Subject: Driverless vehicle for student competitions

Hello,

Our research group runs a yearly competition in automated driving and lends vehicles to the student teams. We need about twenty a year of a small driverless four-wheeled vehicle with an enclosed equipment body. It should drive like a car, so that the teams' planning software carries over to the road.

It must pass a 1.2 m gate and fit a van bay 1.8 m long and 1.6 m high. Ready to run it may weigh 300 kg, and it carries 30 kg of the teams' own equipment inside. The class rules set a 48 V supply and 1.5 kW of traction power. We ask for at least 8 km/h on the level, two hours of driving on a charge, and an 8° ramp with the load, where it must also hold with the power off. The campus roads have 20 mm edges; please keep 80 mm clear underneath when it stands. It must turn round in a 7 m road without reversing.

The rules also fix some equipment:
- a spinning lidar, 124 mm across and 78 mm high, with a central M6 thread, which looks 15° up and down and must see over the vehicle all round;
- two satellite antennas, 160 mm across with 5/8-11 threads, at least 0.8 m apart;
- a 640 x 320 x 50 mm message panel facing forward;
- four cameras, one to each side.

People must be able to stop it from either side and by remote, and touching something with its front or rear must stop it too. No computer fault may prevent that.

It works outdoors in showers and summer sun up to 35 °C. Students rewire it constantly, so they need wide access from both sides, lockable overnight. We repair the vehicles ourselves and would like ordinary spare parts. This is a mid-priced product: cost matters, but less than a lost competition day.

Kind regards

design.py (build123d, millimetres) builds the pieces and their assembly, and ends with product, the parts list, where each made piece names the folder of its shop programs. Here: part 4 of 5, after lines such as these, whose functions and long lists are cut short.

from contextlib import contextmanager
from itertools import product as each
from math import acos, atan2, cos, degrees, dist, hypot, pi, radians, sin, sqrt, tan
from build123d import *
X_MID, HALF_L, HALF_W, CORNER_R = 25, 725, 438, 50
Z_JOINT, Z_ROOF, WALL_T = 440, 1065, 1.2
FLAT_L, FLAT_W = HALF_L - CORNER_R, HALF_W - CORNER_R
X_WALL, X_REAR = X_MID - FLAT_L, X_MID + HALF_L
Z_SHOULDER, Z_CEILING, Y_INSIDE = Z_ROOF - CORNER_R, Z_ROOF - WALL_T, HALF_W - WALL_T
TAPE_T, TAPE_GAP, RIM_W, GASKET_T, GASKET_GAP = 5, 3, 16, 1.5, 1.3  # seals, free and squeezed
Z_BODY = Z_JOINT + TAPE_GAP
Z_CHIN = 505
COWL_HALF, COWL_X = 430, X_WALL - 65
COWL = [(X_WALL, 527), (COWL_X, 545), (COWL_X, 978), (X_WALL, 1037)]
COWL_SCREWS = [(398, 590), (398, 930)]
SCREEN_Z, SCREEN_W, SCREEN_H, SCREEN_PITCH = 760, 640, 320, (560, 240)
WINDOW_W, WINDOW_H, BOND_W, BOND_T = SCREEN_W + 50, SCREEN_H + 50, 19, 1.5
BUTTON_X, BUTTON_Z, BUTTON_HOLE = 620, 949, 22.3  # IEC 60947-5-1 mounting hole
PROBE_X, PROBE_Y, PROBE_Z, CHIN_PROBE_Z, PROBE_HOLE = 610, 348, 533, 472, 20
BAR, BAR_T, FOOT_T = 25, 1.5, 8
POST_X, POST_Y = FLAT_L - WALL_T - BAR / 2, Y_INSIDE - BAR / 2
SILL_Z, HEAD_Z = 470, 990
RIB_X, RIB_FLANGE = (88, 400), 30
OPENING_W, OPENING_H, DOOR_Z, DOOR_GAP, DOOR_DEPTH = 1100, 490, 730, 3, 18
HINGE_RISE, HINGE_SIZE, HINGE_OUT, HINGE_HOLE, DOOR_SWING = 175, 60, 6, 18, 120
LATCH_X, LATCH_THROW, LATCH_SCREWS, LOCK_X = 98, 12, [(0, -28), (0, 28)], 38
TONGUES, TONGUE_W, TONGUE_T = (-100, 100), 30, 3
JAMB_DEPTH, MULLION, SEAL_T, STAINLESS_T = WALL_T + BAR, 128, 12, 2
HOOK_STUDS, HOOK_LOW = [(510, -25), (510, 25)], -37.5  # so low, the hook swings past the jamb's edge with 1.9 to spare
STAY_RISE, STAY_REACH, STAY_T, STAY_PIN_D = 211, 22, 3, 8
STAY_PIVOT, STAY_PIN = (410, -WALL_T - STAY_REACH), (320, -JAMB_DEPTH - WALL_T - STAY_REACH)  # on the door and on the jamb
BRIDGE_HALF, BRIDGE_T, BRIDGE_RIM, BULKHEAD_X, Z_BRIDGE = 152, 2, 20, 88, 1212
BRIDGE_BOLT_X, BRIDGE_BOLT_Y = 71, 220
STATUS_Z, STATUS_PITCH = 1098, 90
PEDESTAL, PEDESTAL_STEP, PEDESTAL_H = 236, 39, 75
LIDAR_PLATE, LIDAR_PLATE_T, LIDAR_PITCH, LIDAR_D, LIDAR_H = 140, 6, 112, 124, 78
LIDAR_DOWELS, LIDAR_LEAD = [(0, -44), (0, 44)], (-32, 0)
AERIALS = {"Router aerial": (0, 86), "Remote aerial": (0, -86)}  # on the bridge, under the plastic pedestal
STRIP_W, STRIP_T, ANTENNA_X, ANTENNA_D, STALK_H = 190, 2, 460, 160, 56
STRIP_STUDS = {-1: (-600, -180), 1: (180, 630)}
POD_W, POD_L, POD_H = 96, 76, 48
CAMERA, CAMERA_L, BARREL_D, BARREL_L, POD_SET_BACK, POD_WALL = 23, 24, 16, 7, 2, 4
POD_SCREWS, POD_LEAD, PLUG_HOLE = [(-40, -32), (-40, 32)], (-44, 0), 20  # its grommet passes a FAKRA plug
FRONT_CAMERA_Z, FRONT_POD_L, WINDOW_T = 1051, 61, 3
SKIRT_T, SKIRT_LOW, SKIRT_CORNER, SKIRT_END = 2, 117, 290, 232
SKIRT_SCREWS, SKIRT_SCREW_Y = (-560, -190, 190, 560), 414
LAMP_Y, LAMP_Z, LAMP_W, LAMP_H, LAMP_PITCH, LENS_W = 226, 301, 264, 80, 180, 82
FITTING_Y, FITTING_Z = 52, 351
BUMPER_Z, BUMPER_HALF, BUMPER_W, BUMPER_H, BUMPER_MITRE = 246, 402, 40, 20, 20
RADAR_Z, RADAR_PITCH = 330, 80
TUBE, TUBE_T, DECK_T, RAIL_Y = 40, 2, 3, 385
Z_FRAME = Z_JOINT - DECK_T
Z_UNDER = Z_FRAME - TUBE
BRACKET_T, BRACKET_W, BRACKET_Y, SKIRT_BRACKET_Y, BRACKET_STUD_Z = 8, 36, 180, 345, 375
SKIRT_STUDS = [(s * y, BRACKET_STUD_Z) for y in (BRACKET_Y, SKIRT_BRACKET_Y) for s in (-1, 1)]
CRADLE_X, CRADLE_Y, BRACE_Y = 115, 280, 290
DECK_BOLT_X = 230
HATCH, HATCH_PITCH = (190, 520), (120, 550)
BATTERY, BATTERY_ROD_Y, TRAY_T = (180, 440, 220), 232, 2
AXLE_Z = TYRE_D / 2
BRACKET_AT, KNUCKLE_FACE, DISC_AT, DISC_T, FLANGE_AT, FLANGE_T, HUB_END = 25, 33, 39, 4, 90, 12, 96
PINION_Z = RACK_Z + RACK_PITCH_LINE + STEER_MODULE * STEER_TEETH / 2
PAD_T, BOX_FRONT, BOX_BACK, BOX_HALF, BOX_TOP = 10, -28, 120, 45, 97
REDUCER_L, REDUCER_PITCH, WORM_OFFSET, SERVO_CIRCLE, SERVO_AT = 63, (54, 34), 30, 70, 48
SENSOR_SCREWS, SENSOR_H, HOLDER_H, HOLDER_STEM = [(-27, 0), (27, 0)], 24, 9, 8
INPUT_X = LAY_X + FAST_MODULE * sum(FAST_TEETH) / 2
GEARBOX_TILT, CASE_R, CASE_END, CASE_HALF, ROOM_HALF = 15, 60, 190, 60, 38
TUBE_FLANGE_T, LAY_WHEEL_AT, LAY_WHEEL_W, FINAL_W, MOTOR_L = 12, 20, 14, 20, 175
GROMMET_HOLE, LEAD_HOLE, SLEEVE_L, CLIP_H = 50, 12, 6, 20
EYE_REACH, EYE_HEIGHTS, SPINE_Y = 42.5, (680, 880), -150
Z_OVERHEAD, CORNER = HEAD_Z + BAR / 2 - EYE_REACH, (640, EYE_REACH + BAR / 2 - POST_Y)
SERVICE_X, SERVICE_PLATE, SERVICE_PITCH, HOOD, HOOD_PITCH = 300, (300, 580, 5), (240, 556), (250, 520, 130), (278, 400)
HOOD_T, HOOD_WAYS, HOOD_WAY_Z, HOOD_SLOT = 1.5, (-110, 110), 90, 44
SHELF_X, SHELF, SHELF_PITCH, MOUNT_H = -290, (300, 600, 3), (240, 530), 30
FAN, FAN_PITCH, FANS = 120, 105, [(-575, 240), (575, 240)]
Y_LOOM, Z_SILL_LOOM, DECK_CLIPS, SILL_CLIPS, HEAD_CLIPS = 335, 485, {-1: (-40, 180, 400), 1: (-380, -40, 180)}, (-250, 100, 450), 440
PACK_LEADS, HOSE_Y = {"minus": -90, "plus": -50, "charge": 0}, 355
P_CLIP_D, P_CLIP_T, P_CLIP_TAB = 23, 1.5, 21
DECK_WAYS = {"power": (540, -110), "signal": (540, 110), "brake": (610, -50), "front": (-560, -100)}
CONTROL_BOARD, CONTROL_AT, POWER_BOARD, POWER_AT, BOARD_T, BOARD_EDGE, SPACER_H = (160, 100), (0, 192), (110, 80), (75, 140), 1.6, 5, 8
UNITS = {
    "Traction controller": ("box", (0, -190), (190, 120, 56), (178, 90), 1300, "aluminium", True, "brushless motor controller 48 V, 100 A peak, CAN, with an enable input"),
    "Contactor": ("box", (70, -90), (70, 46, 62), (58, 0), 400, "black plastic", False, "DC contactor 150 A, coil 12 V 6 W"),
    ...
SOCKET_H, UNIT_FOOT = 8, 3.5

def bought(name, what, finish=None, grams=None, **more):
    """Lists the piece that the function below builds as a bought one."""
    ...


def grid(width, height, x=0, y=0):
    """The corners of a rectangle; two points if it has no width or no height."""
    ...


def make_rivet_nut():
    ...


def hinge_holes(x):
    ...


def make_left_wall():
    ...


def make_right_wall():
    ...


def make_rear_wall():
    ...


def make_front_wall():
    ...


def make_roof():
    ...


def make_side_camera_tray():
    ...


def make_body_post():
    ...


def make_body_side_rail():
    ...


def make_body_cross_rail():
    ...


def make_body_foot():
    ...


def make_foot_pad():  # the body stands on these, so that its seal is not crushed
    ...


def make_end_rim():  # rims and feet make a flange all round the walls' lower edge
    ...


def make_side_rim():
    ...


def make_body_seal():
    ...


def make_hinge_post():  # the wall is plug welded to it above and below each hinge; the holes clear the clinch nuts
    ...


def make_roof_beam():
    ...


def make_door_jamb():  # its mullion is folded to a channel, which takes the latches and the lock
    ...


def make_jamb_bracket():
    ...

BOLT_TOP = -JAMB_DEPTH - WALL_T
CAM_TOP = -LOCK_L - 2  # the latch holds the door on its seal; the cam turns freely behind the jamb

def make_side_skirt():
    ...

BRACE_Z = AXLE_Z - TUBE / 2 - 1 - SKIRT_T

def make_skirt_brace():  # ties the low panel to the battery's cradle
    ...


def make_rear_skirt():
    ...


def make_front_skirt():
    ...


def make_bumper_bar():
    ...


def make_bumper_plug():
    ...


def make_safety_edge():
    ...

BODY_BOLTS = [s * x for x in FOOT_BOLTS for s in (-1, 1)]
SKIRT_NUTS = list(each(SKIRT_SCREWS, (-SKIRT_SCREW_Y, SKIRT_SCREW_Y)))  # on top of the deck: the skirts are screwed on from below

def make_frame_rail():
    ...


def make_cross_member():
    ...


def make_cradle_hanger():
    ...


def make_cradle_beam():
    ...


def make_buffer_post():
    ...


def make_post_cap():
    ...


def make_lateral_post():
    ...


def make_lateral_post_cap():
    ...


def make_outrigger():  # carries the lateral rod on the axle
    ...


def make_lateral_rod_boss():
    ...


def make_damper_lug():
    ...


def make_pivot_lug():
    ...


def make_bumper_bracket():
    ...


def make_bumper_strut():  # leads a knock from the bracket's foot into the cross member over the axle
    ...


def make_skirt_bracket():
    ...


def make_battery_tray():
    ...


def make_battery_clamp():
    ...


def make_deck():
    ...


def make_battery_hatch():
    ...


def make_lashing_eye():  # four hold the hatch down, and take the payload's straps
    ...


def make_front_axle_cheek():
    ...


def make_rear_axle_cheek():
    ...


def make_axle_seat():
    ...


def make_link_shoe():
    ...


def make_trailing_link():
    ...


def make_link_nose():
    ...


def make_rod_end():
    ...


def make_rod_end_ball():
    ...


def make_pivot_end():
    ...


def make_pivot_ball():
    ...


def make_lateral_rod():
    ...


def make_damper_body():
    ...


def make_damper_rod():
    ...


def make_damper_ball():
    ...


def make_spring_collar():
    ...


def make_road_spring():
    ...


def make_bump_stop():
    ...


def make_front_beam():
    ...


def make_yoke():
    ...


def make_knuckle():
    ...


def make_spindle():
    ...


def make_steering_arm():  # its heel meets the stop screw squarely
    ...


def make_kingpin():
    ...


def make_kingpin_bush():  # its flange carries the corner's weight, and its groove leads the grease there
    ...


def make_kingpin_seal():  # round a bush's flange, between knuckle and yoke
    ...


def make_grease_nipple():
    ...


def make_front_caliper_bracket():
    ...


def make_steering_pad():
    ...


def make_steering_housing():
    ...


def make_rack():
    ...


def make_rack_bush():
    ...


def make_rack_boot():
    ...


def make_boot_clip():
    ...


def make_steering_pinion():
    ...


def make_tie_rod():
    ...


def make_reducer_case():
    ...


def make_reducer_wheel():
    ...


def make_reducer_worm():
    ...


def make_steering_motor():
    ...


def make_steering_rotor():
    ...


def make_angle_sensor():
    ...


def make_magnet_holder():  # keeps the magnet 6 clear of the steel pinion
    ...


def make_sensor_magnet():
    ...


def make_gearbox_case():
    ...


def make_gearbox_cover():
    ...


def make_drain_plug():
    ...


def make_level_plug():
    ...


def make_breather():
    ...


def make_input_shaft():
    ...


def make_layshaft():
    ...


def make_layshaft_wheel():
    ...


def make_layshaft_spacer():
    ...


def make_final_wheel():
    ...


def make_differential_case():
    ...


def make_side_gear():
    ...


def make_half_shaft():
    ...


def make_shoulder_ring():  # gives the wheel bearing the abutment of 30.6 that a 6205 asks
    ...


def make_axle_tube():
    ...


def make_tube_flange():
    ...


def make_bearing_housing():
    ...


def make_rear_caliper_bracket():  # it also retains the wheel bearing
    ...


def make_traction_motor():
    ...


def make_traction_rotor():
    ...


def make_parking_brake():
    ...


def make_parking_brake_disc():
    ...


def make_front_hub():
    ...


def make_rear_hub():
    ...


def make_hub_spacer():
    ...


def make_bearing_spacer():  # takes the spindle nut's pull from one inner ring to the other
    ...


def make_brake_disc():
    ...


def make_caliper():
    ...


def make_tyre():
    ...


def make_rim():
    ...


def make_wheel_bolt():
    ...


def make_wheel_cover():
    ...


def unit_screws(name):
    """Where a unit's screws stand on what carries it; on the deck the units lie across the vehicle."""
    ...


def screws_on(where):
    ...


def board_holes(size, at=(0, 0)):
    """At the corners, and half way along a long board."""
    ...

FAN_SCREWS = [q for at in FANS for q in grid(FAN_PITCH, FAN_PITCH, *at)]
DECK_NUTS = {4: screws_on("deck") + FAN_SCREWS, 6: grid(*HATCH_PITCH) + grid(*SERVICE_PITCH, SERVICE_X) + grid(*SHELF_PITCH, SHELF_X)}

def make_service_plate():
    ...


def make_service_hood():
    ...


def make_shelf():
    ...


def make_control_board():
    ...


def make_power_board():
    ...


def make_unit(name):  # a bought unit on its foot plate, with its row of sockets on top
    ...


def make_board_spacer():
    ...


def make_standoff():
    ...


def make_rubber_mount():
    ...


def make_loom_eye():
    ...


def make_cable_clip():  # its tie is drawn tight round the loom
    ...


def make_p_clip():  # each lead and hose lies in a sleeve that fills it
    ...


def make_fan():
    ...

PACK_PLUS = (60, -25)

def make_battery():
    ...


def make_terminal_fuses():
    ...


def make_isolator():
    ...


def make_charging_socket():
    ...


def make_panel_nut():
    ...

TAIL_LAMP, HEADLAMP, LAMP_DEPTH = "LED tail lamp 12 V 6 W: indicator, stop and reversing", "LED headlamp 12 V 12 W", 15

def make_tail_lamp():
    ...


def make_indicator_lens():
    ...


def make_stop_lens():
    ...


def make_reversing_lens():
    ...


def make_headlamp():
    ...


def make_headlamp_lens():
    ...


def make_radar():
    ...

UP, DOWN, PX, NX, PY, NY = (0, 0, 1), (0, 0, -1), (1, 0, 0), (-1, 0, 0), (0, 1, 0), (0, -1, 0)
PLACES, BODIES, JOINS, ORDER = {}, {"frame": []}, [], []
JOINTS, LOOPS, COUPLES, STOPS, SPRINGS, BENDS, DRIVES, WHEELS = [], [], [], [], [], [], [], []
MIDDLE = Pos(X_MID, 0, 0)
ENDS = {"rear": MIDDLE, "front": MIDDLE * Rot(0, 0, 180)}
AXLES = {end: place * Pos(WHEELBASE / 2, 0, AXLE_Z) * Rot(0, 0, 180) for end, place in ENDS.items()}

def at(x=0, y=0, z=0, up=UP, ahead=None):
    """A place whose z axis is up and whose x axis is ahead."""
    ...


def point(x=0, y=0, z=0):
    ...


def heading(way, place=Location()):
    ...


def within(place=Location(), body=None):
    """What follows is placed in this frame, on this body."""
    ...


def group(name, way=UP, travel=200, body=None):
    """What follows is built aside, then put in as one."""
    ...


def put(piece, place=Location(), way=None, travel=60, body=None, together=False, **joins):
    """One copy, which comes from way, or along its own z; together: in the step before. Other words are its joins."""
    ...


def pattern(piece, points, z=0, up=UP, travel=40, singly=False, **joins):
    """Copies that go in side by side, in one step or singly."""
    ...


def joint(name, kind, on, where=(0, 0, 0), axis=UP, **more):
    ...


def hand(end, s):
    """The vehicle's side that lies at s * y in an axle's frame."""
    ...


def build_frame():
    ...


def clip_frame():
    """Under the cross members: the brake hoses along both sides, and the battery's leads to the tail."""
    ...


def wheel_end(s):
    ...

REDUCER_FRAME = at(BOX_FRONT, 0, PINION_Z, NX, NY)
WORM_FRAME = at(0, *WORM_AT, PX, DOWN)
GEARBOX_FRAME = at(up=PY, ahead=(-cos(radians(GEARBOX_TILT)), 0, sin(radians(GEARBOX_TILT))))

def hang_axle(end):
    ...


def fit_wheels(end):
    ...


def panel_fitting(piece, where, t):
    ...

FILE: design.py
def fit_end(end):
    """The skirt with its lamps, then the bumper; x runs across, y up and z out of the skirt."""
    with group(f"{end} skirt"):
        skirt = put(f"{end.capitalize()} skirt", at(HALF_L, 0, 0, PX).inverse())
        pattern("Clinch stud M6x18", SKIRT_STUDS, 0, DOWN, press=skirt)
        for s in (-1, 1):
            with within(at(s * LAMP_Y, LAMP_Z)):
                put("Tail lamp" if end == "rear" else "Headlamp")
                for piece, k in (("Indicator lens", s), ("Stop lens", 0), ("Reversing lens", -s)) if end == "rear" else (("Headlamp lens", 0),):
                    put(piece, at(k * LENS_W, 0, LAMP_DEPTH), together=True)
                pattern("Button screw M5x10", grid(LAMP_PITCH, 0), -SKIRT_T, DOWN)
        if end == "rear":
            panel_fitting("Isolator", (-FITTING_Y, FITTING_Z), SKIRT_T)
            panel_fitting("Charging socket", (FITTING_Y, FITTING_Z), SKIRT_T)
        else:
            put("Radar", at(0, RADAR_Z))
            pattern("Button screw M5x10", grid(RADAR_PITCH, 0, 0, RADAR_Z), -SKIRT_T, DOWN)
    inside = -SKIRT_T - BRACKET_T
    pattern("Lock nut M6", SKIRT_STUDS[:2], inside, DOWN, way=[(0, 0, -60), (40, 0, 0), (0, 200, 0)])
    pattern("Lock nut M6", SKIRT_STUDS[2:], inside, DOWN, way=[(0, 0, -60), (0, 200, 0)])
    with group(f"{end} bumper"):
        with within(at(0, BUMPER_Z, BUMPER_W / 2, PX, UP)):
            bar = put("Bumper bar")
            for s in (-1, 1):
                put("Bumper plug", at(0, 0, s * BUMPER_HALF, (0, 0, s)), press=bar)
            put("Safety edge", at(BUMPER_W / 2), PX, glue=bar)
        pattern("Rivet nut", grid(2 * BRACKET_Y, 0, 0, BUMPER_Z), 0, DOWN, crimp=bar)
    pattern("Button screw M8x25", grid(2 * BRACKET_Y, 0, 0, BUMPER_Z), inside, DOWN, way=[(0, 0, -26), (40, 0, 0), (0, 100, 0), (0, 0, -40), (0, 200, 0)])


def fit_units(where, z):
    for name, (on, spot, *_) in UNITS.items():
        if on == where:
            put(name, at(*spot, z, UP, PY if on == "deck" else PX))
            pattern("Cap screw M4x8" if on == "box" else "Cap screw M4x10", unit_screws(name), z + UNIT_FOOT)


def fit_board(piece, size, spot, z):
    put(piece, at(*spot, z))
    pattern("Cap screw M3x6", board_holes(size, spot), z + BOARD_T)


def fit_deck():
    floor = AXLE_Z - TUBE / 2 + TRAY_T
    top, rods = floor + BATTERY[2], grid(0, 2 * BATTERY_ROD_Y)
    put("Battery", at(z=floor), travel=320)
    put("Terminal fuses", at(*PACK_PLUS, top), travel=90)
    put("Cap screw M8x16", at(*PACK_PLUS, top + 5), travel=90)
    pattern("Threaded rod M6x270", rods, floor + 260, travel=300)
    put("Battery clamp", at(0, 0, top + BAR / 2, PY, UP), UP, 90)
    pattern("Lock nut M6", rods, top + BAR)
    with within(at(z=Z_JOINT)):
        with group("deck"):
            deck = put("Deck")
            for d, points in DECK_NUTS.items():
                pattern(f"Clinch nut M{d}", points, -DECK_T, DOWN, press=deck)
            pattern("Clinch nut M6", SKIRT_NUTS, press=deck)
            pattern("Grommet 3", DECK_WAYS.values(), snap=deck)
            put("Body seal", glue=deck)
        pattern("Heavy washer M8", grid(2 * DECK_BOLT_X, 2 * RAIL_Y))
        pattern("Cap screw M8x25", grid(2 * DECK_BOLT_X, 2 * RAIL_Y), 4)
        put("Battery hatch")
        pattern("Lashing eye", grid(*HATCH_PITCH), DECK_T)
    for side, turn in (("left", 0), ("right", 180)):
        with within(Rot(0, 0, turn)):
            screws = [(x, -SKIRT_SCREW_Y) for x in SKIRT_SCREWS]
            with group(f"{side} skirt", NY):
                skirt = put("Side skirt")
                pattern("Skirt brace", grid(2 * CRADLE_X, 0), BRACE_Z, weld=skirt)
            pattern("Button screw M8x16", grid(2 * CRADLE_X, 0, 0, -BRACE_Y), BRACE_Z, DOWN)
            pattern("Button screw M6x12", screws, Z_FRAME - SKIRT_T, DOWN, way=[(0, 0, -60), (0, 60, 0), (0, 0, -400)])


def fit_electrics():
    fit_units("deck", 0)
    pattern("Cable clip", [(x, s * Y_LOOM) for s, row in DECK_CLIPS.items() for x in row], glue="Deck-1")
    pattern("Fan", FANS)  # the front one blows in, the rear one out
    pattern("Cap screw M4x30", FAN_SCREWS, 25)
    with within(at(SERVICE_X)):
        t = SERVICE_PLATE[2]
        put("Service plate")
        pattern("Cap screw M6x16", grid(*SERVICE_PITCH), t)
        fit_units("box", t)
        pattern("Board spacer", board_holes(CONTROL_BOARD, CONTROL_AT), t)
        fit_board("Control board", CONTROL_BOARD, CONTROL_AT, t + SPACER_H)
        with group("service hood"):
            hood = put("Service hood", at(z=t))
            for y in HOOD_WAYS:
                put("Grommet 1.5", at(HOOD[0] / 2 + HOOD_T, y, t + HOOD_WAY_Z, PX), snap=hood)
            put("Grommet 1.5", at(0, HOOD[1] / 2 + HOOD_T, t + HOOD_WAY_Z, PY), snap=hood)
        pattern("Cap screw M4x6", grid(*HOOD_PITCH), t + HOOD_T)
    with within(at(SHELF_X)):
        pattern("Rubber mount", grid(*SHELF_PITCH))
        with within(at(z=MOUNT_H)):
            with group("shelf"):
                shelf = put("Shelf")
                pattern("Clinch nut M4", screws_on("shelf"), 0, DOWN, press=shelf)
                pattern("Standoff", board_holes(POWER_BOARD, POWER_AT), press=shelf)
            pattern("Button screw M6x10", grid(*SHELF_PITCH), SHELF[2])
            fit_units("shelf", SHELF[2])
            fit_board("Power board", POWER_BOARD, POWER_AT, 10)


NOTCHES = [at(0, -HALF_W, Z_SHOULDER, UP, NY), at(0, HALF_W, Z_SHOULDER, UP, PY), at(X_REAR, 0, Z_SHOULDER)]
LOOM_EYES = ([at(e * x, SPINE_Y, Z_OVERHEAD, (e, 0, 0), UP) for x in RIB_X for e in (-1, 1)]
             + [at(X_MID + e * CORNER[0], CORNER[1], z, UP, NY) for e in (-1, 1) for z in EYE_HEIGHTS])


def wall_frame(s):
    return at(X_MID, s * HALF_W, 0, (0, s, 0), (-s, 0, 0))


def door_frame(s, toward=1):
    return at(X_MID, s * HALF_W, DOOR_Z, (0, s, 0), (toward, 0, 0))


def stay_frame(where, up, ahead=UP):
    """Under a stay's bracket, in a door's frame whose y points up or down."""
    return at(where[0], up * STAY_RISE, where[1], (0, up, 0), ahead)

def weld_body():
    """The frame is MIG welded; the panels are stitched to it, and their seams TIG welded and ground flush."""
    posts, rails, feet = {}, {}, {}
    for e, s in ((-1, -1), (1, -1), (1, 1), (-1, 1)):
        reach = rails.get(("side", s), []) + rails.get(("end", e), [])
        posts[e, s] = put("Body post", at(X_MID + e * POST_X, s * POST_Y, Z_BODY + FOOT_T), (e, s, 0), weld=reach)
        foot = put("Body foot", at(X_MID + e * POST_X, s * POST_Y, Z_BODY + FOOT_T / 2, (0, 0, e * s), (e, 0, 0)), DOWN, weld=posts[e, s])
        put("Foot pad", at(X_MID + e * POST_X, s * POST_Y, Z_BODY - TAPE_GAP / 2, (0, 0, e * s), (e, 0, 0)), DOWN, weld=foot)
        feet[e, s] = foot
        if ("side", s) not in rails:
            rails["side", s] = [put("Body side rail", at(X_MID, s * POST_Y, z, PX), (0, s, 0), weld=posts[e, s]) for z in (SILL_Z, HEAD_Z)]
        if ("end", e) not in rails:
            rails["end", e] = [put("Body cross rail", at(X_MID + e * POST_X, 0, z, PY), (e, 0, 0), weld=posts[e, s]) for z in (SILL_Z, HEAD_Z)]
    hinge_posts, side_rims = {}, {}
    for s in (-1, 1):
        way = (0, s, 0)
        hinge_posts[s] = [put("Hinge post", at(X_MID + e * (OPENING_W / 2 + HINGE_HOLE), s * POST_Y, DOOR_Z, UP, way), way, weld=rails["side", s]) for e in (-1, 1)]
        side_rims[s] = put("Side rim", at(X_MID, s * (Y_INSIDE - RIM_W / 2), Z_BODY), DOWN, weld=[feet[-1, s], feet[1, s]])
    end_rims = [put("End rim", place * Pos(0, 0, Z_BODY), DOWN, weld=[feet[e, -1], feet[e, 1]]) for e, place in zip((1, -1), ENDS.values())]
    heads = [rails["side", s][1] for s in (-1, 1)]
    beams = [put("Roof beam", at(e * x, 0, Z_CEILING, UP, (e, 0, 0)), weld=heads) for x in RIB_X for e in (-1, 1)]
    for place, carrier in zip(LOOM_EYES, beams + [posts[e, -1] for e in (-1, 1) for _ in EYE_HEIGHTS]):
        with within(place):
            put("Loom eye", way=NX, weld=carrier)
    jambs = {s: put("Door jamb", door_frame(s) * Pos(0, 0, -JAMB_DEPTH), (0, -s, 0), weld=rails["side", s] + hinge_posts[s]) for s in (-1, 1)}
    for s, toward in each((-1, 1), (-1, 1)):
        put("Jamb bracket", door_frame(s, toward) * stay_frame(STAY_PIN, -s * toward), (0, -s, 0), weld=jambs[s])
    front = put("Front wall", at(X_WALL), NX, weld=[posts[-1, -1], posts[-1, 1]])
    walls, hinges = [], [q for e in (-1, 1) for q in hinge_holes(e * (OPENING_W / 2 + HINGE_HOLE))]
    for piece, s in (("Left wall", -1), ("Right wall", 1)):
        with group(piece.lower(), (0, s, 0)):
            walls.append(put(piece, weld=[posts[-1, s], posts[1, s], side_rims[s], *hinge_posts[s], *rails["side", s]]))
            with within(wall_frame(s)):
                pattern("Clinch nut M5", hinges, -WALL_T, DOWN, press=walls[-1])
    walls.append(put("Rear wall", MIDDLE, PX, weld=[*walls, end_rims[0]]))
    roof = put("Roof", at(z=Z_ROOF), weld=[front, *walls, *beams])
    for piece, place, wall in zip(("Side camera tray", "Side camera tray", "Rear camera tray"), NOTCHES, walls):
        with within(place):
            put(piece, way=[(0, 0, -8), (-100, 0, 0)], weld=[roof, wall])
    chin = put("Chin", ENDS["front"], NX, weld=[*walls[:2], end_rims[1]])
    put("Chin cap", ENDS["front"] * Pos(0, 0, Z_CHIN), weld=[chin, front])
    return roof, walls, chin


def fit_bridge():
    with group("bridge"):
        skin = put("Bridge skin")
        pattern("Clinch nut M6", grid(LIDAR_PITCH, LIDAR_PITCH), Z_BRIDGE - BRIDGE_T, DOWN, press=skin)
        for piece, e in (("Front bulkhead", -1), ("Rear bulkhead", 1)):
            way = (e, 0, 0)
            with group(piece.lower(), way, 120):
                bulkhead = put(piece, at(e * BULKHEAD_X, ahead=way))
                pattern("Clinch nut M6", grid(0, 2 * BRIDGE_BOLT_Y, e * BRIDGE_BOLT_X), Z_ROOF + BRIDGE_T, press=bulkhead)
            JOINS.append([bulkhead, skin, "weld"])
            soffit = put("Bridge soffit", at(e * BULKHEAD_X, ahead=way), way, 80, weld=bulkhead)
            put("Bridge rim", at(e * BRIDGE_HALF, ahead=way), way, weld=[skin, soffit])
        for piece, where in AERIALS.items():
            put(piece, at(*where, Z_BRIDGE))
            put("Thin nut M12", at(*where, Z_BRIDGE - BRIDGE_T, DOWN))
        with within(at(BULKHEAD_X, 0, STATUS_Z, PX)):
            put("Status display")
            pattern("Cap screw M4x8", grid(STATUS_PITCH, 0), -BRIDGE_T, DOWN)
    pattern("Button screw M6x12", grid(2 * BRIDGE_BOLT_X, 2 * BRIDGE_BOLT_Y), Z_CEILING - WALL_T, DOWN)
    put("Pedestal", at(z=Z_BRIDGE))
    with within(at(z=Z_BRIDGE + PEDESTAL_H)):
        with group("lidar"):
            plate = put("Lidar plate")
            pattern("Dowel 4x12", LIDAR_DOWELS, press=plate)
            for k, piece in enumerate(("Lidar base", "Lidar window", "Lidar cap")):
                put(piece, at(z=LIDAR_PLATE_T), together=k > 0)
            put("Cap screw M6x16", at(up=DOWN))
        pattern("Sunk screw M6x90", grid(LIDAR_PITCH, LIDAR_PITCH), LIDAR_PLATE_T, travel=100)


def fit_roof(roof):
    put("Grommet 1.2", at(*LIDAR_LEAD, Z_ROOF), snap=roof)
    for piece, e in (("Front roof strip", -1), ("Rear roof strip", 1)):
        studs, top = [(x, 0) for x in STRIP_STUDS[e]], Z_ROOF + STRIP_T
        with group(piece.lower()):
            pattern("Clinch stud M4x10", studs, top, DOWN, press=put(piece, at(z=Z_ROOF)))
        pattern("Nut M4", studs, Z_CEILING, DOWN, 15)
        put("Antenna stalk", at(e * ANTENNA_X, 0, top))
        put("Nut M16", at(e * ANTENNA_X, 0, Z_CEILING, DOWN))
        put("Antenna", at(e * ANTENNA_X, 0, top + STALK_H))
    fit_bridge()
    for k, notch in enumerate(NOTCHES, 1):
        with within(notch):
            put("Lead grommet", at(*POD_LEAD), snap=f"Side camera tray-{k}" if k < 3 else "Rear camera tray-1")
            with group(f"camera {k}"):
                put("Camera housing")
                put("Camera", at(-POD_SET_BACK - POD_WALL, 0, POD_H / 2, PX), [(-15, 0, 0), (0, 0, -50)])
                put("Lens ring", at(-POD_SET_BACK, 0, POD_H / 2, PX))
            pattern("Tapping screw 4.2x13", POD_SCREWS, -WALL_T, DOWN, 15)


def fit_front():
    with within(at(X_WALL, 0, 0, NX, NY)):
        put("Cowl seal", at(0, COWL[3][1] - 12), glue="Front wall-1")
        put("Display gasket", at(0, SCREEN_Z))
        put("Message display", at(0, SCREEN_Z, GASKET_GAP))
        pattern("Button screw M5x10", grid(*SCREEN_PITCH, 0, SCREEN_Z), -WALL_T, DOWN)
    with group("cowl", NX):
        face = put("Cowl face")
        cheeks = [put(piece, way=(0, s, 0), weld=face) for piece, s in (("Left cowl cheek", -1), ("Right cowl cheek", 1))]
        with within(at(X_WALL - WALL_T, 0, 0, NX, NY)):
            for cheek, s in zip(cheeks, (1, -1)):
                pattern("Clinch nut M5", [(s * y, z) for y, z in COWL_SCREWS], travel=10, press=cheek)
        with within(at(COWL_X + WALL_T, 0, SCREEN_Z, PX)):
            tape = put("Window tape", travel=80, glue=face)
            put("Cowl window", at(z=BOND_T), travel=80, glue=tape)
    put("Lead grommet", at(X_WALL, 0, FRONT_CAMERA_Z, NX), snap="Front wall-1")
    with group("front camera", NX):
        put("Front camera housing", at(X_WALL, 0, FRONT_CAMERA_Z))
        put("Camera", at(X_WALL - FRONT_POD_L + POD_WALL, 0, FRONT_CAMERA_Z, NX), PX, 80)
        put("Lens ring", at(X_WALL - FRONT_POD_L, 0, FRONT_CAMERA_Z, NX))
    with within(at(X_WALL, 0, 0, NX, NY)):
        pattern("Button screw M5x10", [(s * y, z) for y, z in COWL_SCREWS for s in (-1, 1)], -WALL_T, DOWN)
        pattern("Tapping screw 4.2x13", [(y, FRONT_CAMERA_Z) for _, y in POD_SCREWS], -WALL_T, DOWN)


def build_body():
    roof, walls, chin = weld_body()
    fit_front()
    for wall, s in zip(walls, (-1, 1)):
        with within(wall_frame(s)):
            pattern("Probe", grid(2 * PROBE_X, 0, 0, PROBE_Z), press=wall)
            for where in grid(2 * BUTTON_X, 0, 0, BUTTON_Z):
                panel_fitting("Stop button", where, WALL_T)
    for place, panel, z in zip(ENDS.values(), (walls[2], chin), (PROBE_Z, CHIN_PROBE_Z)):
        with within(place * at(HALF_L, 0, 0, PX)):
            pattern("Probe", grid(2 * PROBE_Y, 0, 0, z), press=panel)
    fit_roof(roof)
    for k, place in enumerate(LOOM_EYES, 1):
        put("Grommet 1.2", place, snap=f"Loom eye-{k}")
    for k, s in enumerate((-1, 1), 1):
        with within(wall_frame(s)):
            pattern("Cable clip", [(-s * x, Z_SILL_LOOM) for x in SILL_CLIPS], BOLT_TOP, DOWN, glue=f"Door jamb-{k}")
        with within(at(X_MID + s * (POST_X - BAR / 2), 0, HEAD_Z, (-s, 0, 0))):
            pattern("Cable clip", grid(HEAD_CLIPS, 0), glue=f"Body cross rail-{2 * k}")


def pin_stay(place):
    with within(place):
        pin = put("Stay pin", at(up=DOWN))
        put("Lock nut M6", at(z=STAY_T), [(0, 0, 11), (-100, 0, 0), (0, 0, -600)])
    return pin


def hang_door(side, end, up):
    """The rear door has the lock; it opens first and shuts last."""
    door, latch, lock, stay = (f"{side} {end} {part}" for part in ("door", "latch", "lock", "stay"))
    locks, first = end == "rear", {f"{side} rear lock": 90, f"{side} rear latch": LATCH_THROW}
    if not locks:
        first.update({f"{side} rear door": DOOR_SWING, latch: LATCH_THROW})
    along = tuple(Vector(STAY_PIN[0] - STAY_PIVOT[0], 0, STAY_PIN[1] - STAY_PIVOT[1]).normalized())
    pivot, guide = stay_frame(STAY_PIVOT, up), stay_frame(STAY_PIN, up)
    with group(door, body=door):
        panel = put("Lock door" if locks else "Door")
        put("Door bracket", pivot, DOWN, weld=panel)
        if not locks:
            for y in TONGUES:
                put("Door tongue", at(0, y, -DOOR_DEPTH), DOWN, weld=panel)
        pattern("Clinch nut M5", [(x, z - DOOR_Z) for x, z in hinge_holes(OPENING_W / 2 - HINGE_HOLE)], -WALL_T, DOWN, press=panel)
        pattern("Clinch stud M4x10", HOOK_STUDS, 0, DOWN, press=panel)
        bar = put("Door stay", stay_frame(STAY_PIVOT, up, along) * at(z=-STAY_T - 0.9), DOWN, body=stay)
        pin_stay(pivot)
        if locks:
            barrel = [put("Lock barrel", at(LOCK_X)), put("Lock plug", at(LOCK_X), body=lock, together=True)]
            put("Thin nut M16", at(LOCK_X, 0, -WALL_T, DOWN))
    for rise in (-HINGE_RISE, HINGE_RISE):
        with within(at(OPENING_W / 2, rise, HINGE_OUT, UP, NX)):
            leaves = [put("Hinge wall leaf"), put("Hinge door leaf", body=door, together=True)]
            for s, body in ((-1, "frame"), (1, door)):
                with within(body=body):
                    pattern("Sunk screw M5x10", grid(0, 2 * HINGE_HOLE, s * HINGE_HOLE), -1)
    with within(at(LATCH_X), door):
        put("Latch pull")
        from_below = [(0, 0, -100), (0, -400 * up, 0)]
        bolt = [put("Latch case", way=from_below), put("Latch bolt", body=latch, together=True)]
        pattern("Cap screw M4x20", LATCH_SCREWS, -34, DOWN, way=from_below)
    with within(body=door):
        put("Door hook", way=from_below)
        pattern("Nut M4", HOOK_STUDS, -WALL_T - STAY_T, DOWN, way=from_below)
    joint(door, "hinge", "frame", (OPENING_W / 2, 0, HINGE_OUT), PY, range=[0, DOOR_SWING], holds_by=leaves, after=first)
    joint(latch, "slide", door, (LATCH_X, 0, BOLT_TOP), PX, range=[0, LATCH_THROW], holds_by=bolt)  # its own spring shoots it again when let go
    joint(stay, "hinge", door, tuple(pivot.position), PY)
    LOOPS.append({"between": [stay, "frame"], "at": point(*guide.position), "axis": UP, "type": "slot", "along": heading(along)})
    STOPS.append({"joint": door, "at": DOOR_SWING, "between": [bar, pin_stay(guide)]})
    STOPS.extend({"joint": latch, "at": stop, "between": bolt} for stop in (0, LATCH_THROW))
    if locks:
        put("Lock cam", at(LOCK_X, 0, CAM_TOP), DOWN, body=lock)
        put("Flange screw", at(LOCK_X, 0, CAM_TOP - 2, DOWN), body=lock)
        joint(lock, "hinge", door, (LOCK_X, 0, 0), range=[0, 90], holds_by=barrel)
        STOPS.extend({"joint": lock, "at": stop, "between": barrel} for stop in (0, 90))


def build():
    build_frame()
    for end in ENDS:
        with within(AXLES[end]):
            hang_axle(end)
    with within(MIDDLE):
        clip_frame()
    for end, place in ENDS.items():
        with within(place * at(HALF_L, 0, 0, PX)):
            fit_end(end)
    with within(MIDDLE):
        fit_deck()
        with within(at(z=Z_JOINT)):
            fit_electrics()
    for end in ENDS:
        with within(AXLES[end]):
            fit_wheels(end)
    with group("body", UP, 250):
        build_body()
        for k, (side, s) in enumerate((("left", -1), ("right", 1)), 1):
            put("Door seal", door_frame(s) * Pos(0, 0, -JAMB_DEPTH), glue=f"Door jamb-{k}")
            for end, toward in (("front", -1), ("rear", 1)):
                with within(door_frame(s, toward)):
                    hang_door(side, end, -s * toward)
    with within(MIDDLE):
        for piece, z in (("Heavy washer M8", Z_FRAME - TUBE_T), ("Cap screw M8x25", Z_FRAME - TUBE_T - 4)):
            pattern(piece, each(BODY_BOLTS, (-RAIL_Y, RAIL_Y)), z, DOWN, 70, singly=True)


def copies(piece, shape, standard=None, **more):
    """The piece at each of its places; standard: the name under which it is bought."""
    if standard:
        bought(piece, standard, **more)
    return [place * shape for place in PLACES[piece]]


# ---------------------------------------------------------------- cables and hoses, from the middle of the vehicle
CABLES, LANES = [], {}
RED, ORANGE, YELLOW, BLUE, GREY, DARK = "red rubber", "orange rubber", "yellow rubber", "blue rubber", "grey rubber", "black rubber"
CARRIERS = {"box": (SERVICE_X, Z_JOINT + SERVICE_PLATE[2]), "shelf": (SHELF_X, Z_JOINT + MOUNT_H + SHELF[2]), "deck": (0, Z_JOINT)}
Z_HOOD, Z_BELOW, Z_DECK, Z_OVER = CARRIERS["box"][1] + HOOD_WAY_Z, Z_UNDER - CLIP_H, Z_JOINT + CLIP_H, 610  # heights of the looms
Z_CLIPPED = Z_UNDER - P_CLIP_D / 2
Y_SILL, X_HEAD = HALF_W + BOLT_TOP - CLIP_H, POST_X - BAR / 2 - CLIP_H
CONTROL_PORTS = {"supply": (-62, -42), "stop": (-46, -42), "contactor": (-30, -42), "parking": (-14, -42), "head": (16, -42), "tail": (52, -42),
                 "can": (-56, 42), "angle": (-18, 42), "remote": (18, 42), "front edge": (44, 42), "rear edge": (60, 42)}
POWER_PORTS = {"supply": (-38, -32), "displays": (-21, -32), "lidar": (-4, -32), "router": (13, -32), "fans": (30, -32),
               "radar": (-16, 32), "inertial": (1, 32), "switch": (18, 32), "probes": (35, 32)}


def cable(d, finish, *way, moving=None):
    """A cable along the points, its corners rounded; moving: the body that carries its last two points."""
    points = [Vector(q) + Vector(X_MID, 0, 0) for q in way]
    legs, last = [b - a for a, b in zip(points, points[1:])], len(points) - 1
    wants = [0, *[4 * d * tan(radians(a.get_angle(b)) / 2) + 1 for a, b in zip(legs, legs[1:])], 0]
    shares = [min(1, 0.95 * leg.length / (a + b)) for leg, a, b in zip(legs, wants, wants[1:])]
    through = []
    for k, q in enumerate(points):
        cut = wants[k] * min(shares[max(k - 1, 0):k + 1])
        for leg, s in [(legs[k - 1], -1)] * (k > 0) + [(legs[k % last], 1)] * (k < last):
            along = leg.normalized()
            through.append([moving if moving and k >= last - 1 else "frame", [round(v, 2) for v in q + along * s * cut], [round(v, 4) for v in along]])
    CABLES.append({"d": d, "finish": finish, "through": through})


def lane(loom, pitch=7, row=4):
    """The next free place in a loom: across it, and up."""
    k = LANES[loom] = LANES.get(loom, -1) + 1
    return (k % row - (row - 1) / 2) * pitch, (1 - k // row) * pitch


def socket(name, along=0):
    where, (x, y), (_, _, height) = UNITS[name][:3]
    x0, z0 = CARRIERS[where]
    return x0 + x + along * (where != "deck"), y + along * (where == "deck"), z0 + height + SOCKET_H


def control(port, along=0):
    x, y = CONTROL_PORTS[port]
    return SERVICE_X + CONTROL_AT[0] + x + along, CONTROL_AT[1] + y, CARRIERS["box"][1] + SPACER_H + BOARD_T


def power(port, along=0):
    x, y = POWER_PORTS[port]
    return SHELF_X + POWER_AT[0] + x + along, POWER_AT[1] + y, Z_JOINT + MOUNT_H + 10 + BOARD_T


def rise(start, z):
    return [start, (*start[:2], z)]


def drop(end, z):
    return rise(end, z)[::-1]


def jumper(d, finish, start, end, z):
    cable(d, finish, *rise(start, z), *drop(end, z))


def to_tail(start, loom, z=Z_BELOW):
    """Out of the service box's rear wall and down through the deck."""
    (x, y), (a, b) = DECK_WAYS[loom], lane(loom, 10, 3)
    return [*rise(start, Z_HOOD + b), (SERVICE_X + 105, y + a, Z_HOOD + b), (x + b, y + a, Z_HOOD + b), (x + b, y + a, z)]


def forward(start, x):
    """Out of the service box's right wall, and along the deck as far as x."""
    (a, b), e = lane("forward"), 1 if x > SERVICE_X else -1
    return [*rise(start, Z_HOOD + b), (SERVICE_X + a, 250, Z_HOOD + b), (SERVICE_X + a, 305 + a, Z_HOOD + b),
            (SERVICE_X + 70 * e, Y_LOOM + a, Z_DECK + b), (x - a, Y_LOOM + a, Z_DECK + b)]


def to_nose(z=Z_BELOW):
    (x, y), (a, b) = DECK_WAYS["front"], lane("front", 10, 3)
    return [(x + a, y + b, Z_HOOD + b), (x + a, y + b, z)]


def spine(start, e):
    """From x = start through the eyes under the roof beams, toward the end e."""
    a, b = lane("spine")
    return [(x, SPINE_Y + a, Z_OVERHEAD + b) for x in (start, 560 * e)]


def overhead(start, end, e=-1):
    """Along the spine, and down a left corner post."""
    a, b = lane(f"corner {e}")
    x, y = e * CORNER[0] + b, CORNER[1] + a
    return [*spine(start, e), (x, y, Z_OVERHEAD), (x, y, Z_OVER + b), *drop(end, Z_OVER + b)]


def on_axle(end, place, *where):
    return tuple((MIDDLE.inverse() * AXLES[end] * place * Pos(*where)).position)


def wire_drives():
    z, x = Z_CLIPPED, HALF_L - 42
    minus, plus, charge = PACK_LEADS.values()
    cable(8, RED, (80, plus, z), (570, plus, z), (630, 5 - FITTING_Y, FITTING_Z), (x, 5 - FITTING_Y, FITTING_Z))
    cable(4, RED, (80, charge + 3, z), (590, charge + 3, z), (650, FITTING_Y + 4, FITTING_Z), (x, FITTING_Y + 4, FITTING_Z))
    cable(4, DARK, (80, minus + 7, z), (150, minus + 7, z), (200, plus, z + 12), (250, charge - 3, z), (590, charge - 3, z),
          (650, FITTING_Y - 4, FITTING_Z), (x, FITTING_Y - 4, FITTING_Z))
    motor = GEARBOX_FRAME * Pos(INPUT_X, 0, CASE_HALF)

    def motor_lead(d, finish, along, across, height):
        """In a loop over the gearbox, which opens and closes as the axle moves."""
        turn, terminal = (on_axle("rear", motor, across, 72, w) for w in (-70, 100))
        cable(d, finish, *to_tail(socket("Traction controller", along), "power", height), (*turn[:2], height), turn, terminal, moving="rear axle")

    for k in range(3):
        motor_lead(7, ORANGE, 70 - 16 * k, 18 - 12 * k, 358 + 7 * k)
    cable(8, DARK, *to_tail(socket("Traction controller", 0), "power", z), (500, minus, z), (80, minus, z))
    cable(8, RED, *to_tail(socket("Main fuse", -28), "power", FITTING_Z - 4), (630, -5 - FITTING_Y, FITTING_Z), (x, -5 - FITTING_Y, FITTING_Z))
    motor_lead(5, GREY, -40, -18, 358)
    cable(5, DARK, *to_tail(control("parking"), "power", 335), (530, -320, 335),
          *[on_axle("rear", motor, 0, 25, MOTOR_L + w) for w in (85, 40)], moving="rear axle")
    jumper(8, RED, socket("Main fuse", 28), socket("Contactor", -12), Z_HOOD + 22)
    jumper(8, RED, socket("Contactor", 0), socket("Traction controller", 18), Z_HOOD + 30)
    for d, finish, start, end, lift in (
            (4, RED, socket("Main fuse", 16), socket("Branch fuses", -14), -10), (4, RED, socket("Contactor", 8), socket("Branch fuses", 14), 18),
            (4, RED, socket("Branch fuses", 7), socket("Steering driver", 45), -25), (4, RED, socket("Branch fuses", -7), socket("Converter 24 V", 30), -20),
            (4, RED, socket("Branch fuses", 0), socket("Converter 12 V", 30), -20), (4, DARK, socket("Traction controller", -10), socket("Steering driver", 35), 20),
            (4, DARK, socket("Steering driver", 30), socket("Converter 24 V", 20), -28), (4, DARK, socket("Converter 24 V", 15), socket("Converter 12 V", 20), -32),
            (6, RED, socket("Converter 12 V", -30), control("supply"), -18), (4, RED, socket("Converter 12 V", -36), socket("Safety relay", 34), -30),
            (4, YELLOW, control("contactor"), socket("Precharger", -30), -24), (4, YELLOW, socket("Precharger", 30), socket("Contactor", 15), 26),
            (3, RED, socket("Contactor", -17), socket("Precharger", -10), 12), (3, RED, socket("Precharger", 10), socket("Contactor", 5), 12),
            (3, YELLOW, socket("Safety relay", -20), control("stop", 5), -24), (3, YELLOW, socket("Safety relay", -12), socket("Steering driver", -28), -24),
            (3, YELLOW, socket("Steering driver", -23), socket("Traction controller", -50), -6),
            (3, GREY, socket("Safety relay", 20), control("front edge"), -28), (3, GREY, socket("Safety relay", 26), control("rear edge"), -28),
            (4, BLUE, control("can"), socket("Steering driver", -45), -18), (4, BLUE, socket("Steering driver", -38), socket("Traction controller", -60), 0)):
        jumper(d, finish, start, end, Z_HOOD + lift)
    servo = REDUCER_FRAME * WORM_FRAME * Pos(0, 0, SERVO_AT)
    for d, finish, along, z in ((6, ORANGE, 0, 66), (5, GREY, -15, 76)):
        cable(d, finish, *forward(socket("Steering driver", along), -470), *to_nose(395), (-600, 60 - z, 390), (-534, 60 - z, 360),  # a loop of slack
              on_axle("front", servo, 0, 75, z), on_axle("front", servo, 0, 40, z), moving="front axle")
    sensor = at(BOX_BACK + SENSOR_H, 0, PINION_Z)
    cable(4, GREY, *forward(control("angle"), -470), *to_nose(), (-260, -70, Z_BELOW), on_axle("front", sensor, 40, 0, 0), on_axle("front", sensor), moving="front axle")


def pipe_brakes():
    x, y = DECK_WAYS["brake"]
    for k, (end, s) in enumerate(each(ENDS, (-1, 1))):
        a, b = lane("brake", 12, 2)
        port, bend = (on_axle(end, wheel_end(s), -82, 0, BRACKET_AT - z) for z in (16, 70))
        e, z = (-1, Z_CLIPPED) if end == "front" else (1, Z_UNDER)
        run = [(x + b, bend[1], z), *[(-560, bend[1], z)] * (e < 0), (bend[0] + 90 * e, bend[1], 300)]  # a bow of slack
        cable(6, DARK, *rise(socket("Brake actuator", 70 - 14 * k), 570 + b), (x + b, y + a, 570 + b), (x + b, y + a, z), *run, bend, port,
              moving="rear axle" if end == "rear" else f"{hand(end, s)} knuckle")
    for d, finish, start, along in ((6, RED, socket("Converter 24 V", -10), -60), (4, BLUE, socket("Traction controller", -70), -40)):
        cable(d, finish, *to_tail(start, "signal")[:3], (470, DECK_WAYS["signal"][1], Z_HOOD + 10), (520, 0, 590 + d), *drop(socket("Brake actuator", along), 590 + d))


def wire_skirts():
    for e, lamp, edge in ((1, "tail", 12), (-1, "head", 4)):
        ends = [(control(lamp, 2.5 + 2.5 * s), s * LAMP_Y, LAMP_Z) for s in (-1, 1)] + [(socket("Safety relay", edge), 0, BUMPER_Z)]
        for start, y, z in ends:
            loom = to_tail(start, "signal") if e > 0 else forward(start, -470) + to_nose()
            cable(4, DARK, *loom, (e * 704, y or 20, Z_BELOW), (e * 704, y, z), (e * (HALF_L - SLEEVE_L), y, z))
    for finish, start, y in ((RED, power("radar"), 2.5), (BLUE, socket("Computer", 50), -2.5)):
        cable(4, finish, *rise(start, Z_OVER), (-520, DECK_WAYS["front"][1] + y, Z_OVER), *to_nose(), (-660, y, RADAR_Z), (SLEEVE_L - HALF_L, y, RADAR_Z))


def wire_shelf():
    for d, finish, start, end in ((6, RED, socket("Converter 24 V", -25), socket("Computer", 95)), (6, RED, socket("Converter 12 V", -20), power("supply")),
                                  (4, BLUE, control("can", -5), socket("Computer", 80)), (3, GREY, control("remote"), socket("Remote receiver")),
                                  (3, YELLOW, socket("Safety relay", -30), socket("Remote receiver", 18))):
        cable(d, finish, *forward(start, -90), (-120, Y_LOOM - 25, Z_OVER - 30), *drop(end, Z_OVER - 20))
    for k, (finish, start, end) in enumerate((
            (RED, power("switch"), socket("Network switch", 42)), (RED, power("router"), socket("Router", 40)),
            (RED, power("probes"), socket("Probe controller", 44)), (BLUE, socket("Network switch", 20), socket("Router", -30)),
            (BLUE, socket("Network switch", 0), socket("Computer", 20)), (BLUE, socket("Probe controller", 36), socket("Computer", 65)))):
        jumper(4, finish, start, end, 550 + 6 * k)
    for finish, start, along in ((RED, power("inertial"), -40), (BLUE, socket("Computer", 35), -25)):
        y = along / 4 - Y_LOOM
        cable(5, finish, *rise(start, Z_OVER - 10), (-130, y, Z_OVER - 10), (-100, y, Z_DECK), (460, y, Z_DECK), (480, y + 30, 580), *drop(socket("Inertial unit", along), 580))
    for k, (x, y) in enumerate(FANS):
        cable(3, RED, *rise(power("fans", 5 * k), 560), *drop((-185 + 5 * k, Y_LOOM, Z_DECK + 13), 560), (0.8 * x, Y_LOOM, Z_DECK + 13),
              (x, Y_LOOM, Z_JOINT + 15), (x, y + FAN / 2, Z_JOINT + 15))


def wire_body():
    x, y = LIDAR_LEAD[0] - X_MID, LIDAR_LEAD[1]
    for d, finish, dy, end in ((6, BLUE, -3, socket("Network switch", -20)), (4, RED, 3, power("lidar"))):
        cable(d, finish, *rise((x, y + dy, Z_BRIDGE + PEDESTAL_H - 6), Z_OVERHEAD), *overhead(x, end))
    for finish, dy, end in ((RED, 2.5, power("displays")), (GREY, -2.5, socket("Computer", -20))):
        cable(4, finish, (BULKHEAD_X - X_MID - SLEEVE_L, dy, STATUS_Z), *rise((x + 10, y + dy, STATUS_Z), Z_OVERHEAD), *overhead(x + 10, end))
    for aerial, dx, end in (("Router aerial", -2, socket("Router", -5)), ("Router aerial", 2, socket("Router", 15)), ("Remote aerial", 0, socket("Remote receiver", -18))):
        ax, ay = AERIALS[aerial]
        cable(3, DARK, *rise((ax - X_MID + dx, ay, Z_BRIDGE), Z_BRIDGE - 50), *rise((x + dx, ay / 8, STATUS_Z + 20), Z_OVERHEAD), *overhead(x - 20, end))
    for finish, dy, end in ((RED, 2.5, power("displays", 5)), (GREY, -2.5, socket("Computer", 0))):
        cable(5, finish, (SLEEVE_L - FLAT_L, dy, SCREEN_Z), (-630, dy, SCREEN_Z), (-630, dy, Z_OVER + 15), *drop(end, Z_OVER + 15))
    for e in (-1, 1):
        x = e * ANTENNA_X - X_MID
        cable(3, DARK, *rise((x, 0, Z_ROOF + STRIP_T + STALK_H + 22), Z_OVERHEAD), *overhead(x, socket("Inertial unit", 25 + 10 * e), 1))
    for k, notch in enumerate(NOTCHES):
        back, hole, inside = (tuple((MIDDLE.inverse() * notch * Pos(x, 0, POD_H / 2)).position) for x in (-POD_SET_BACK - POD_WALL - CAMERA_L, POD_LEAD[0], -220))
        z = HEAD_Z + BAR / 2 + 3  # over the head rail
        cable(3, DARK, back, *rise(hole, z), (*inside[:2], z), *overhead(inside[0] - 30, socket("Computer", -80 + 15 * k)))
    cable(3, DARK, (POD_WALL + CAMERA_L - FRONT_POD_L - FLAT_L, 0, FRONT_CAMERA_Z), *rise((-520, 0, FRONT_CAMERA_Z), Z_OVERHEAD), *overhead(-520, socket("Computer", -95)))
    for s in (-1, 1):
        y, inner = s * PROBE_Y, HALF_L - 22
        leads = [[(-inner, y, CHIN_PROBE_Z), (6 - inner, y, CHIN_PROBE_Z), (26 - inner, y, 491), (-600, y, 491)],
                 [(-PROBE_X, s * (HALF_W - 22), PROBE_Z), (-PROBE_X, s * Y_SILL, PROBE_Z)],
                 [(PROBE_X, s * (HALF_W - 22), PROBE_Z), (PROBE_X, s * Y_SILL, PROBE_Z)],
                 [(inner, y, PROBE_Z), (660, y, PROBE_Z), (630, s * Y_SILL, PROBE_Z - 10)]]
        for k, lead in enumerate(leads):
            end, z = socket("Probe controller", -42 + 18 * k + 4 * s), Z_SILL_LOOM + 4 * (k % 2)
            cable(3, DARK, *lead, (-550 if k < 2 else 550, s * Y_SILL, z), (end[0], s * Y_SILL, z), (end[0], s * 330, 572), *drop(end, 572))
    buttons = [(e * BUTTON_X, s) for e, s in ((1, 1), (1, -1), (-1, -1), (-1, 1))]

    def lead(k, dz):
        x, s = buttons[k]
        return [(x, s * (HALF_W - depth), BUTTON_Z + dz) for depth in (42, 65)]

    across = [[(e * X_HEAD, e * y, HEAD_Z) for y in (300, -300)] for e in (1, -1)]
    for k, way in enumerate((across[0], spine(560, -1), across[1])):
        cable(3, YELLOW, *lead(k, 4), *way, *lead(k + 1, -4)[::-1])
    cable(3, YELLOW, *forward(control("stop"), 0.9 * BUTTON_X), (BUTTON_X - 4, HALF_W - 65, 570), *lead(0, -4)[::-1])
    cable(3, YELLOW, *lead(3, 4), (4 - BUTTON_X, HALF_W - 65, Z_OVER), *drop(socket("Remote receiver", 10), Z_OVER))


def wire():
    for loom in (wire_drives, pipe_brakes, wire_skirts, wire_shelf, wire_body):
        loom()


if __name__ == "__main__":
    build()
    wire()
    assembly = Compound(children=[
        *copies("Frame rail", make_frame_rail()),  # Frame rail
        *copies("Cross member", make_cross_member()),  # Cross member
        *copies("Cradle hanger", make_cradle_hanger()),  # Cradle hanger
        *copies("Cradle beam", make_cradle_beam()),  # Cradle beam
        *copies("Bumper bracket", make_bumper_bracket()),  # Bumper bracket
        *copies("Bumper strut", make_bumper_strut()),  # Bumper strut
        *copies("Skirt bracket", make_skirt_bracket()),  # Skirt bracket
        *copies("Pivot lug", make_pivot_lug()),  # Pivot lug
        *copies("Damper lug", make_damper_lug()),  # Damper lug
        *copies("Buffer post", make_buffer_post()),  # Buffer post
        *copies("Post cap", make_post_cap()),  # Post cap
        *copies("Lateral post", make_lateral_post()),  # Lateral post
        *copies("Lateral post cap", make_lateral_post_cap()),  # Lateral post cap
        *copies("Outrigger", make_outrigger()),  # Outrigger
        *copies("Lateral rod boss", make_lateral_rod_boss()),  # Lateral rod boss
        *copies("Battery tray", make_battery_tray()),  # Battery tray
        *copies("Rivet nut", make_rivet_nut()),  # Rivet nut
        *copies("Bump stop", make_bump_stop()),  # Bump stop
        *copies("Gearbox case", make_gearbox_case()),  # Gearbox case
        *copies("Layshaft", make_layshaft()),  # Layshaft
        *copies("Layshaft wheel", make_layshaft_wheel()),  # Layshaft wheel
        *copies("Layshaft spacer", make_layshaft_spacer()),  # Layshaft spacer
        *copies("Input shaft", make_input_shaft()),  # Input shaft
        *copies("Differential case", make_differential_case()),  # Differential case
        *copies("Side gear", make_side_gear()),  # Side gear
        *copies("Final wheel", make_final_wheel()),  # Final wheel
        *copies("Gearbox cover", make_gearbox_cover()),  # Gearbox cover
        *copies("Drain plug", make_drain_plug()),  # Drain plug
        *copies("Level plug", make_level_plug()),  # Level plug
        *copies("Breather", make_breather()),  # Breather
        *copies("Axle tube", make_axle_tube()),  # Axle tube
        *copies("Rear axle cheek", make_rear_axle_cheek()),  # Rear axle cheek
        *copies("Axle seat", make_axle_seat()),  # Axle seat
        *copies("Tube flange", make_tube_flange()),  # Tube flange
        *copies("Bearing housing", make_bearing_housing()),  # Bearing housing
        *copies("Half shaft", make_half_shaft()),  # Half shaft
        *copies("Shoulder ring", make_shoulder_ring()),  # Shoulder ring
        *copies("Rear caliper bracket", make_rear_caliper_bracket()),  # Rear caliper bracket
        *copies("Hub spacer", make_hub_spacer()),  # Hub spacer
        *copies("Rear hub", make_rear_hub()),  # Rear hub
        *copies("Brake disc", make_brake_disc()),  # Brake disc
        *copies("Caliper", make_caliper()),  # Caliper
        *copies("Link nose", make_link_nose()),  # Link nose
        *copies("Trailing link", make_trailing_link()),  # Trailing link
        *copies("Link shoe", make_link_shoe()),  # Link shoe
        *copies("Pivot end", make_pivot_end()),  # Pivot end
        *copies("Pivot ball", make_pivot_ball()),  # Pivot ball
        *copies("Traction motor", make_traction_motor()),  # Traction motor
        *copies("Traction rotor", make_traction_rotor()),  # Traction rotor
        *copies("Parking brake", make_parking_brake()),  # Parking brake
        *copies("Parking brake disc", make_parking_brake_disc()),  # Parking brake disc
        *copies("Lateral rod", make_lateral_rod()),  # Lateral rod
        *copies("Rod end", make_rod_end()),  # Rod end
        *copies("Rod end ball", make_rod_end_ball()),  # Rod end ball
        *copies("Damper body", make_damper_body()),  # Damper body
        *copies("Damper rod", make_damper_rod()),  # Damper rod
        *copies("Damper ball", make_damper_ball()),  # Damper ball
        *copies("Road spring", make_road_spring()),  # Road spring
        *copies("Spring collar", make_spring_collar()),  # Spring collar
        *copies("Front beam", make_front_beam()),  # Front beam
        *copies("Steering pad", make_steering_pad()),  # Steering pad
        *copies("Front axle cheek", make_front_axle_cheek()),  # Front axle cheek
        *copies("Yoke", make_yoke()),  # Yoke
        *copies("Knuckle", make_knuckle()),  # Knuckle
        *copies("Steering arm", make_steering_arm()),  # Steering arm
        *copies("Front caliper bracket", make_front_caliper_bracket()),  # Front caliper bracket
        *copies("Spindle", make_spindle()),  # Spindle
        *copies("Kingpin bush", make_kingpin_bush()),  # Kingpin bush
        *copies("Kingpin seal", make_kingpin_seal()),  # Kingpin seal
        *copies("Grease nipple", make_grease_nipple()),  # Grease nipple
        *copies("Kingpin", make_kingpin()),  # Kingpin
        *copies("Front hub", make_front_hub()),  # Front hub
        *copies("Bearing spacer", make_bearing_spacer()),  # Bearing spacer
        *copies("Steering housing", make_steering_housing()),  # Steering housing
        *copies("Rack bush", make_rack_bush()),  # Rack bush
        *copies("Rack", make_rack()),  # Rack
        *copies("Steering pinion", make_steering_pinion()),  # Steering pinion
        *copies("Magnet holder", make_magnet_holder()),  # Magnet holder
        *copies("Sensor magnet", make_sensor_magnet()),  # Sensor magnet
        *copies("Angle sensor", make_angle_sensor()),  # Angle sensor
        *copies("Reducer case", make_reducer_case()),  # Reducer case
        *copies("Reducer wheel", make_reducer_wheel()),  # Reducer wheel
        *copies("Reducer worm", make_reducer_worm()),  # Reducer worm
        *copies("Steering motor", make_steering_motor()),  # Steering motor
        *copies("Steering rotor", make_steering_rotor()),  # Steering rotor
        *copies("Rack boot", make_rack_boot()),  # Rack boot

        *copies("Boot clip", make_boot_clip()),  # Boot clip
        *copies("Tie rod", make_tie_rod()),  # Tie rod
        *copies("Cable clip", make_cable_clip()),  # Cable clip
        *copies("P-clip", make_p_clip()),  # P-clip
        *copies("Rear skirt", make_rear_skirt()),  # Rear skirt
        *copies("Tail lamp", make_tail_lamp()),  # Tail lamp
        *copies("Indicator lens", make_indicator_lens()),  # Indicator lens
        *copies("Stop lens", make_stop_lens()),  # Stop lens
        *copies("Reversing lens", make_reversing_lens()),  # Reversing lens
        *copies("Isolator", make_isolator()),  # Isolator
        *copies("Panel nut", make_panel_nut()),  # Panel nut
        *copies("Charging socket", make_charging_socket()),  # Charging socket
        *copies("Bumper bar", make_bumper_bar()),  # Bumper bar
        *copies("Bumper plug", make_bumper_plug()),  # Bumper plug
        *copies("Safety edge", make_safety_edge()),  # Safety edge
        *copies("Front skirt", make_front_skirt()),  # Front skirt
        *copies("Headlamp", make_headlamp()),  # Headlamp
        *copies("Headlamp lens", make_headlamp_lens()),  # Headlamp lens
        *copies("Radar", make_radar()),  # Radar
        *copies("Battery", make_battery()),  # Battery
        *copies("Terminal fuses", make_terminal_fuses()),  # Terminal fuses
        *copies("Battery clamp", make_battery_clamp()),  # Battery clamp
        *copies("Deck", make_deck()),  # Deck
        *copies("Body seal", make_body_seal()),  # Body seal
        *copies("Battery hatch", make_battery_hatch()),  # Battery hatch
        *copies("Lashing eye", make_lashing_eye()),  # Lashing eye
        *copies("Side skirt", make_side_skirt()),  # Side skirt
        *copies("Skirt brace", make_skirt_brace()),  # Skirt brace
        *copies("Inertial unit", make_unit("Inertial unit")),  # Inertial unit
        *copies("Brake actuator", make_unit("Brake actuator")),  # Brake actuator
        *copies("Fan", make_fan()),  # Fan
        *copies("Service plate", make_service_plate()),  # Service plate
        *copies("Traction controller", make_unit("Traction controller")),  # Traction controller
        *copies("Contactor", make_unit("Contactor")),  # Contactor
        *copies("Main fuse", make_unit("Main fuse")),  # Main fuse
        *copies("Steering driver", make_unit("Steering driver")),  # Steering driver
        *copies("Branch fuses", make_unit("Branch fuses")),  # Branch fuses
        *copies("Converter 24 V", make_unit("Converter 24 V")),  # Converter 24 V
        *copies("Converter 12 V", make_unit("Converter 12 V")),  # Converter 12 V
        *copies("Safety relay", make_unit("Safety relay")),  # Safety relay
        *copies("Precharger", make_unit("Precharger")),  # Precharger
        *copies("Board spacer", make_board_spacer()),  # Board spacer
        *copies("Control board", make_control_board()),  # Control board
        *copies("Service hood", make_service_hood()),  # Service hood
        *copies("Rubber mount", make_rubber_mount()),  # Rubber mount
        *copies("Shelf", make_shelf()),  # Shelf
        *copies("Standoff", make_standoff()),  # Standoff
        *copies("Computer", make_unit("Computer")),  # Computer
        *copies("Network switch", make_unit("Network switch")),  # Network switch
        *copies("Router", make_unit("Router")),  # Router
        *copies("Probe controller", make_unit("Probe controller")),  # Probe controller
        *copies("Remote receiver", make_unit("Remote receiver")),  # Remote receiver
        *copies("Power board", make_power_board()),  # Power board
        *copies("Rim", make_rim()),  # Rim
        *copies("Tyre", make_tyre()),  # Tyre
        *copies("Wheel bolt", make_wheel_bolt()),  # Wheel bolt
        *copies("Wheel cover", make_wheel_cover()),  # Wheel cover
        *copies("Body post", make_body_post()),  # Body post
        *copies("Body foot", make_body_foot()),  # Body foot
        *copies("Foot pad", make_foot_pad()),  # Foot pad
        *copies("Hinge post", make_hinge_post()),  # Hinge post
        *copies("Side rim", make_side_rim()),  # Side rim
        *copies("End rim", make_end_rim()),  # End rim
        *copies("Body side rail", make_body_side_rail()),  # Body side rail
        *copies("Body cross rail", make_body_cross_rail()),  # Body cross rail
        *copies("Roof beam", make_roof_beam()),  # Roof beam
        *copies("Loom eye", make_loom_eye()),  # Loom eye
        *copies("Door jamb", make_door_jamb()),  # Door jamb
        *copies("Jamb bracket", make_jamb_bracket()),  # Jamb bracket
        *copies("Front wall", make_front_wall()),  # Front wall
        *copies("Left wall", make_left_wall()),  # Left wall
        *copies("Right wall", make_right_wall()),  # Right wall
        *copies("Rear wall", make_rear_wall()),  # Rear wall
        *copies("Roof", make_roof()),  # Roof
        *copies("Side camera tray", make_side_camera_tray()),  # Side camera tray
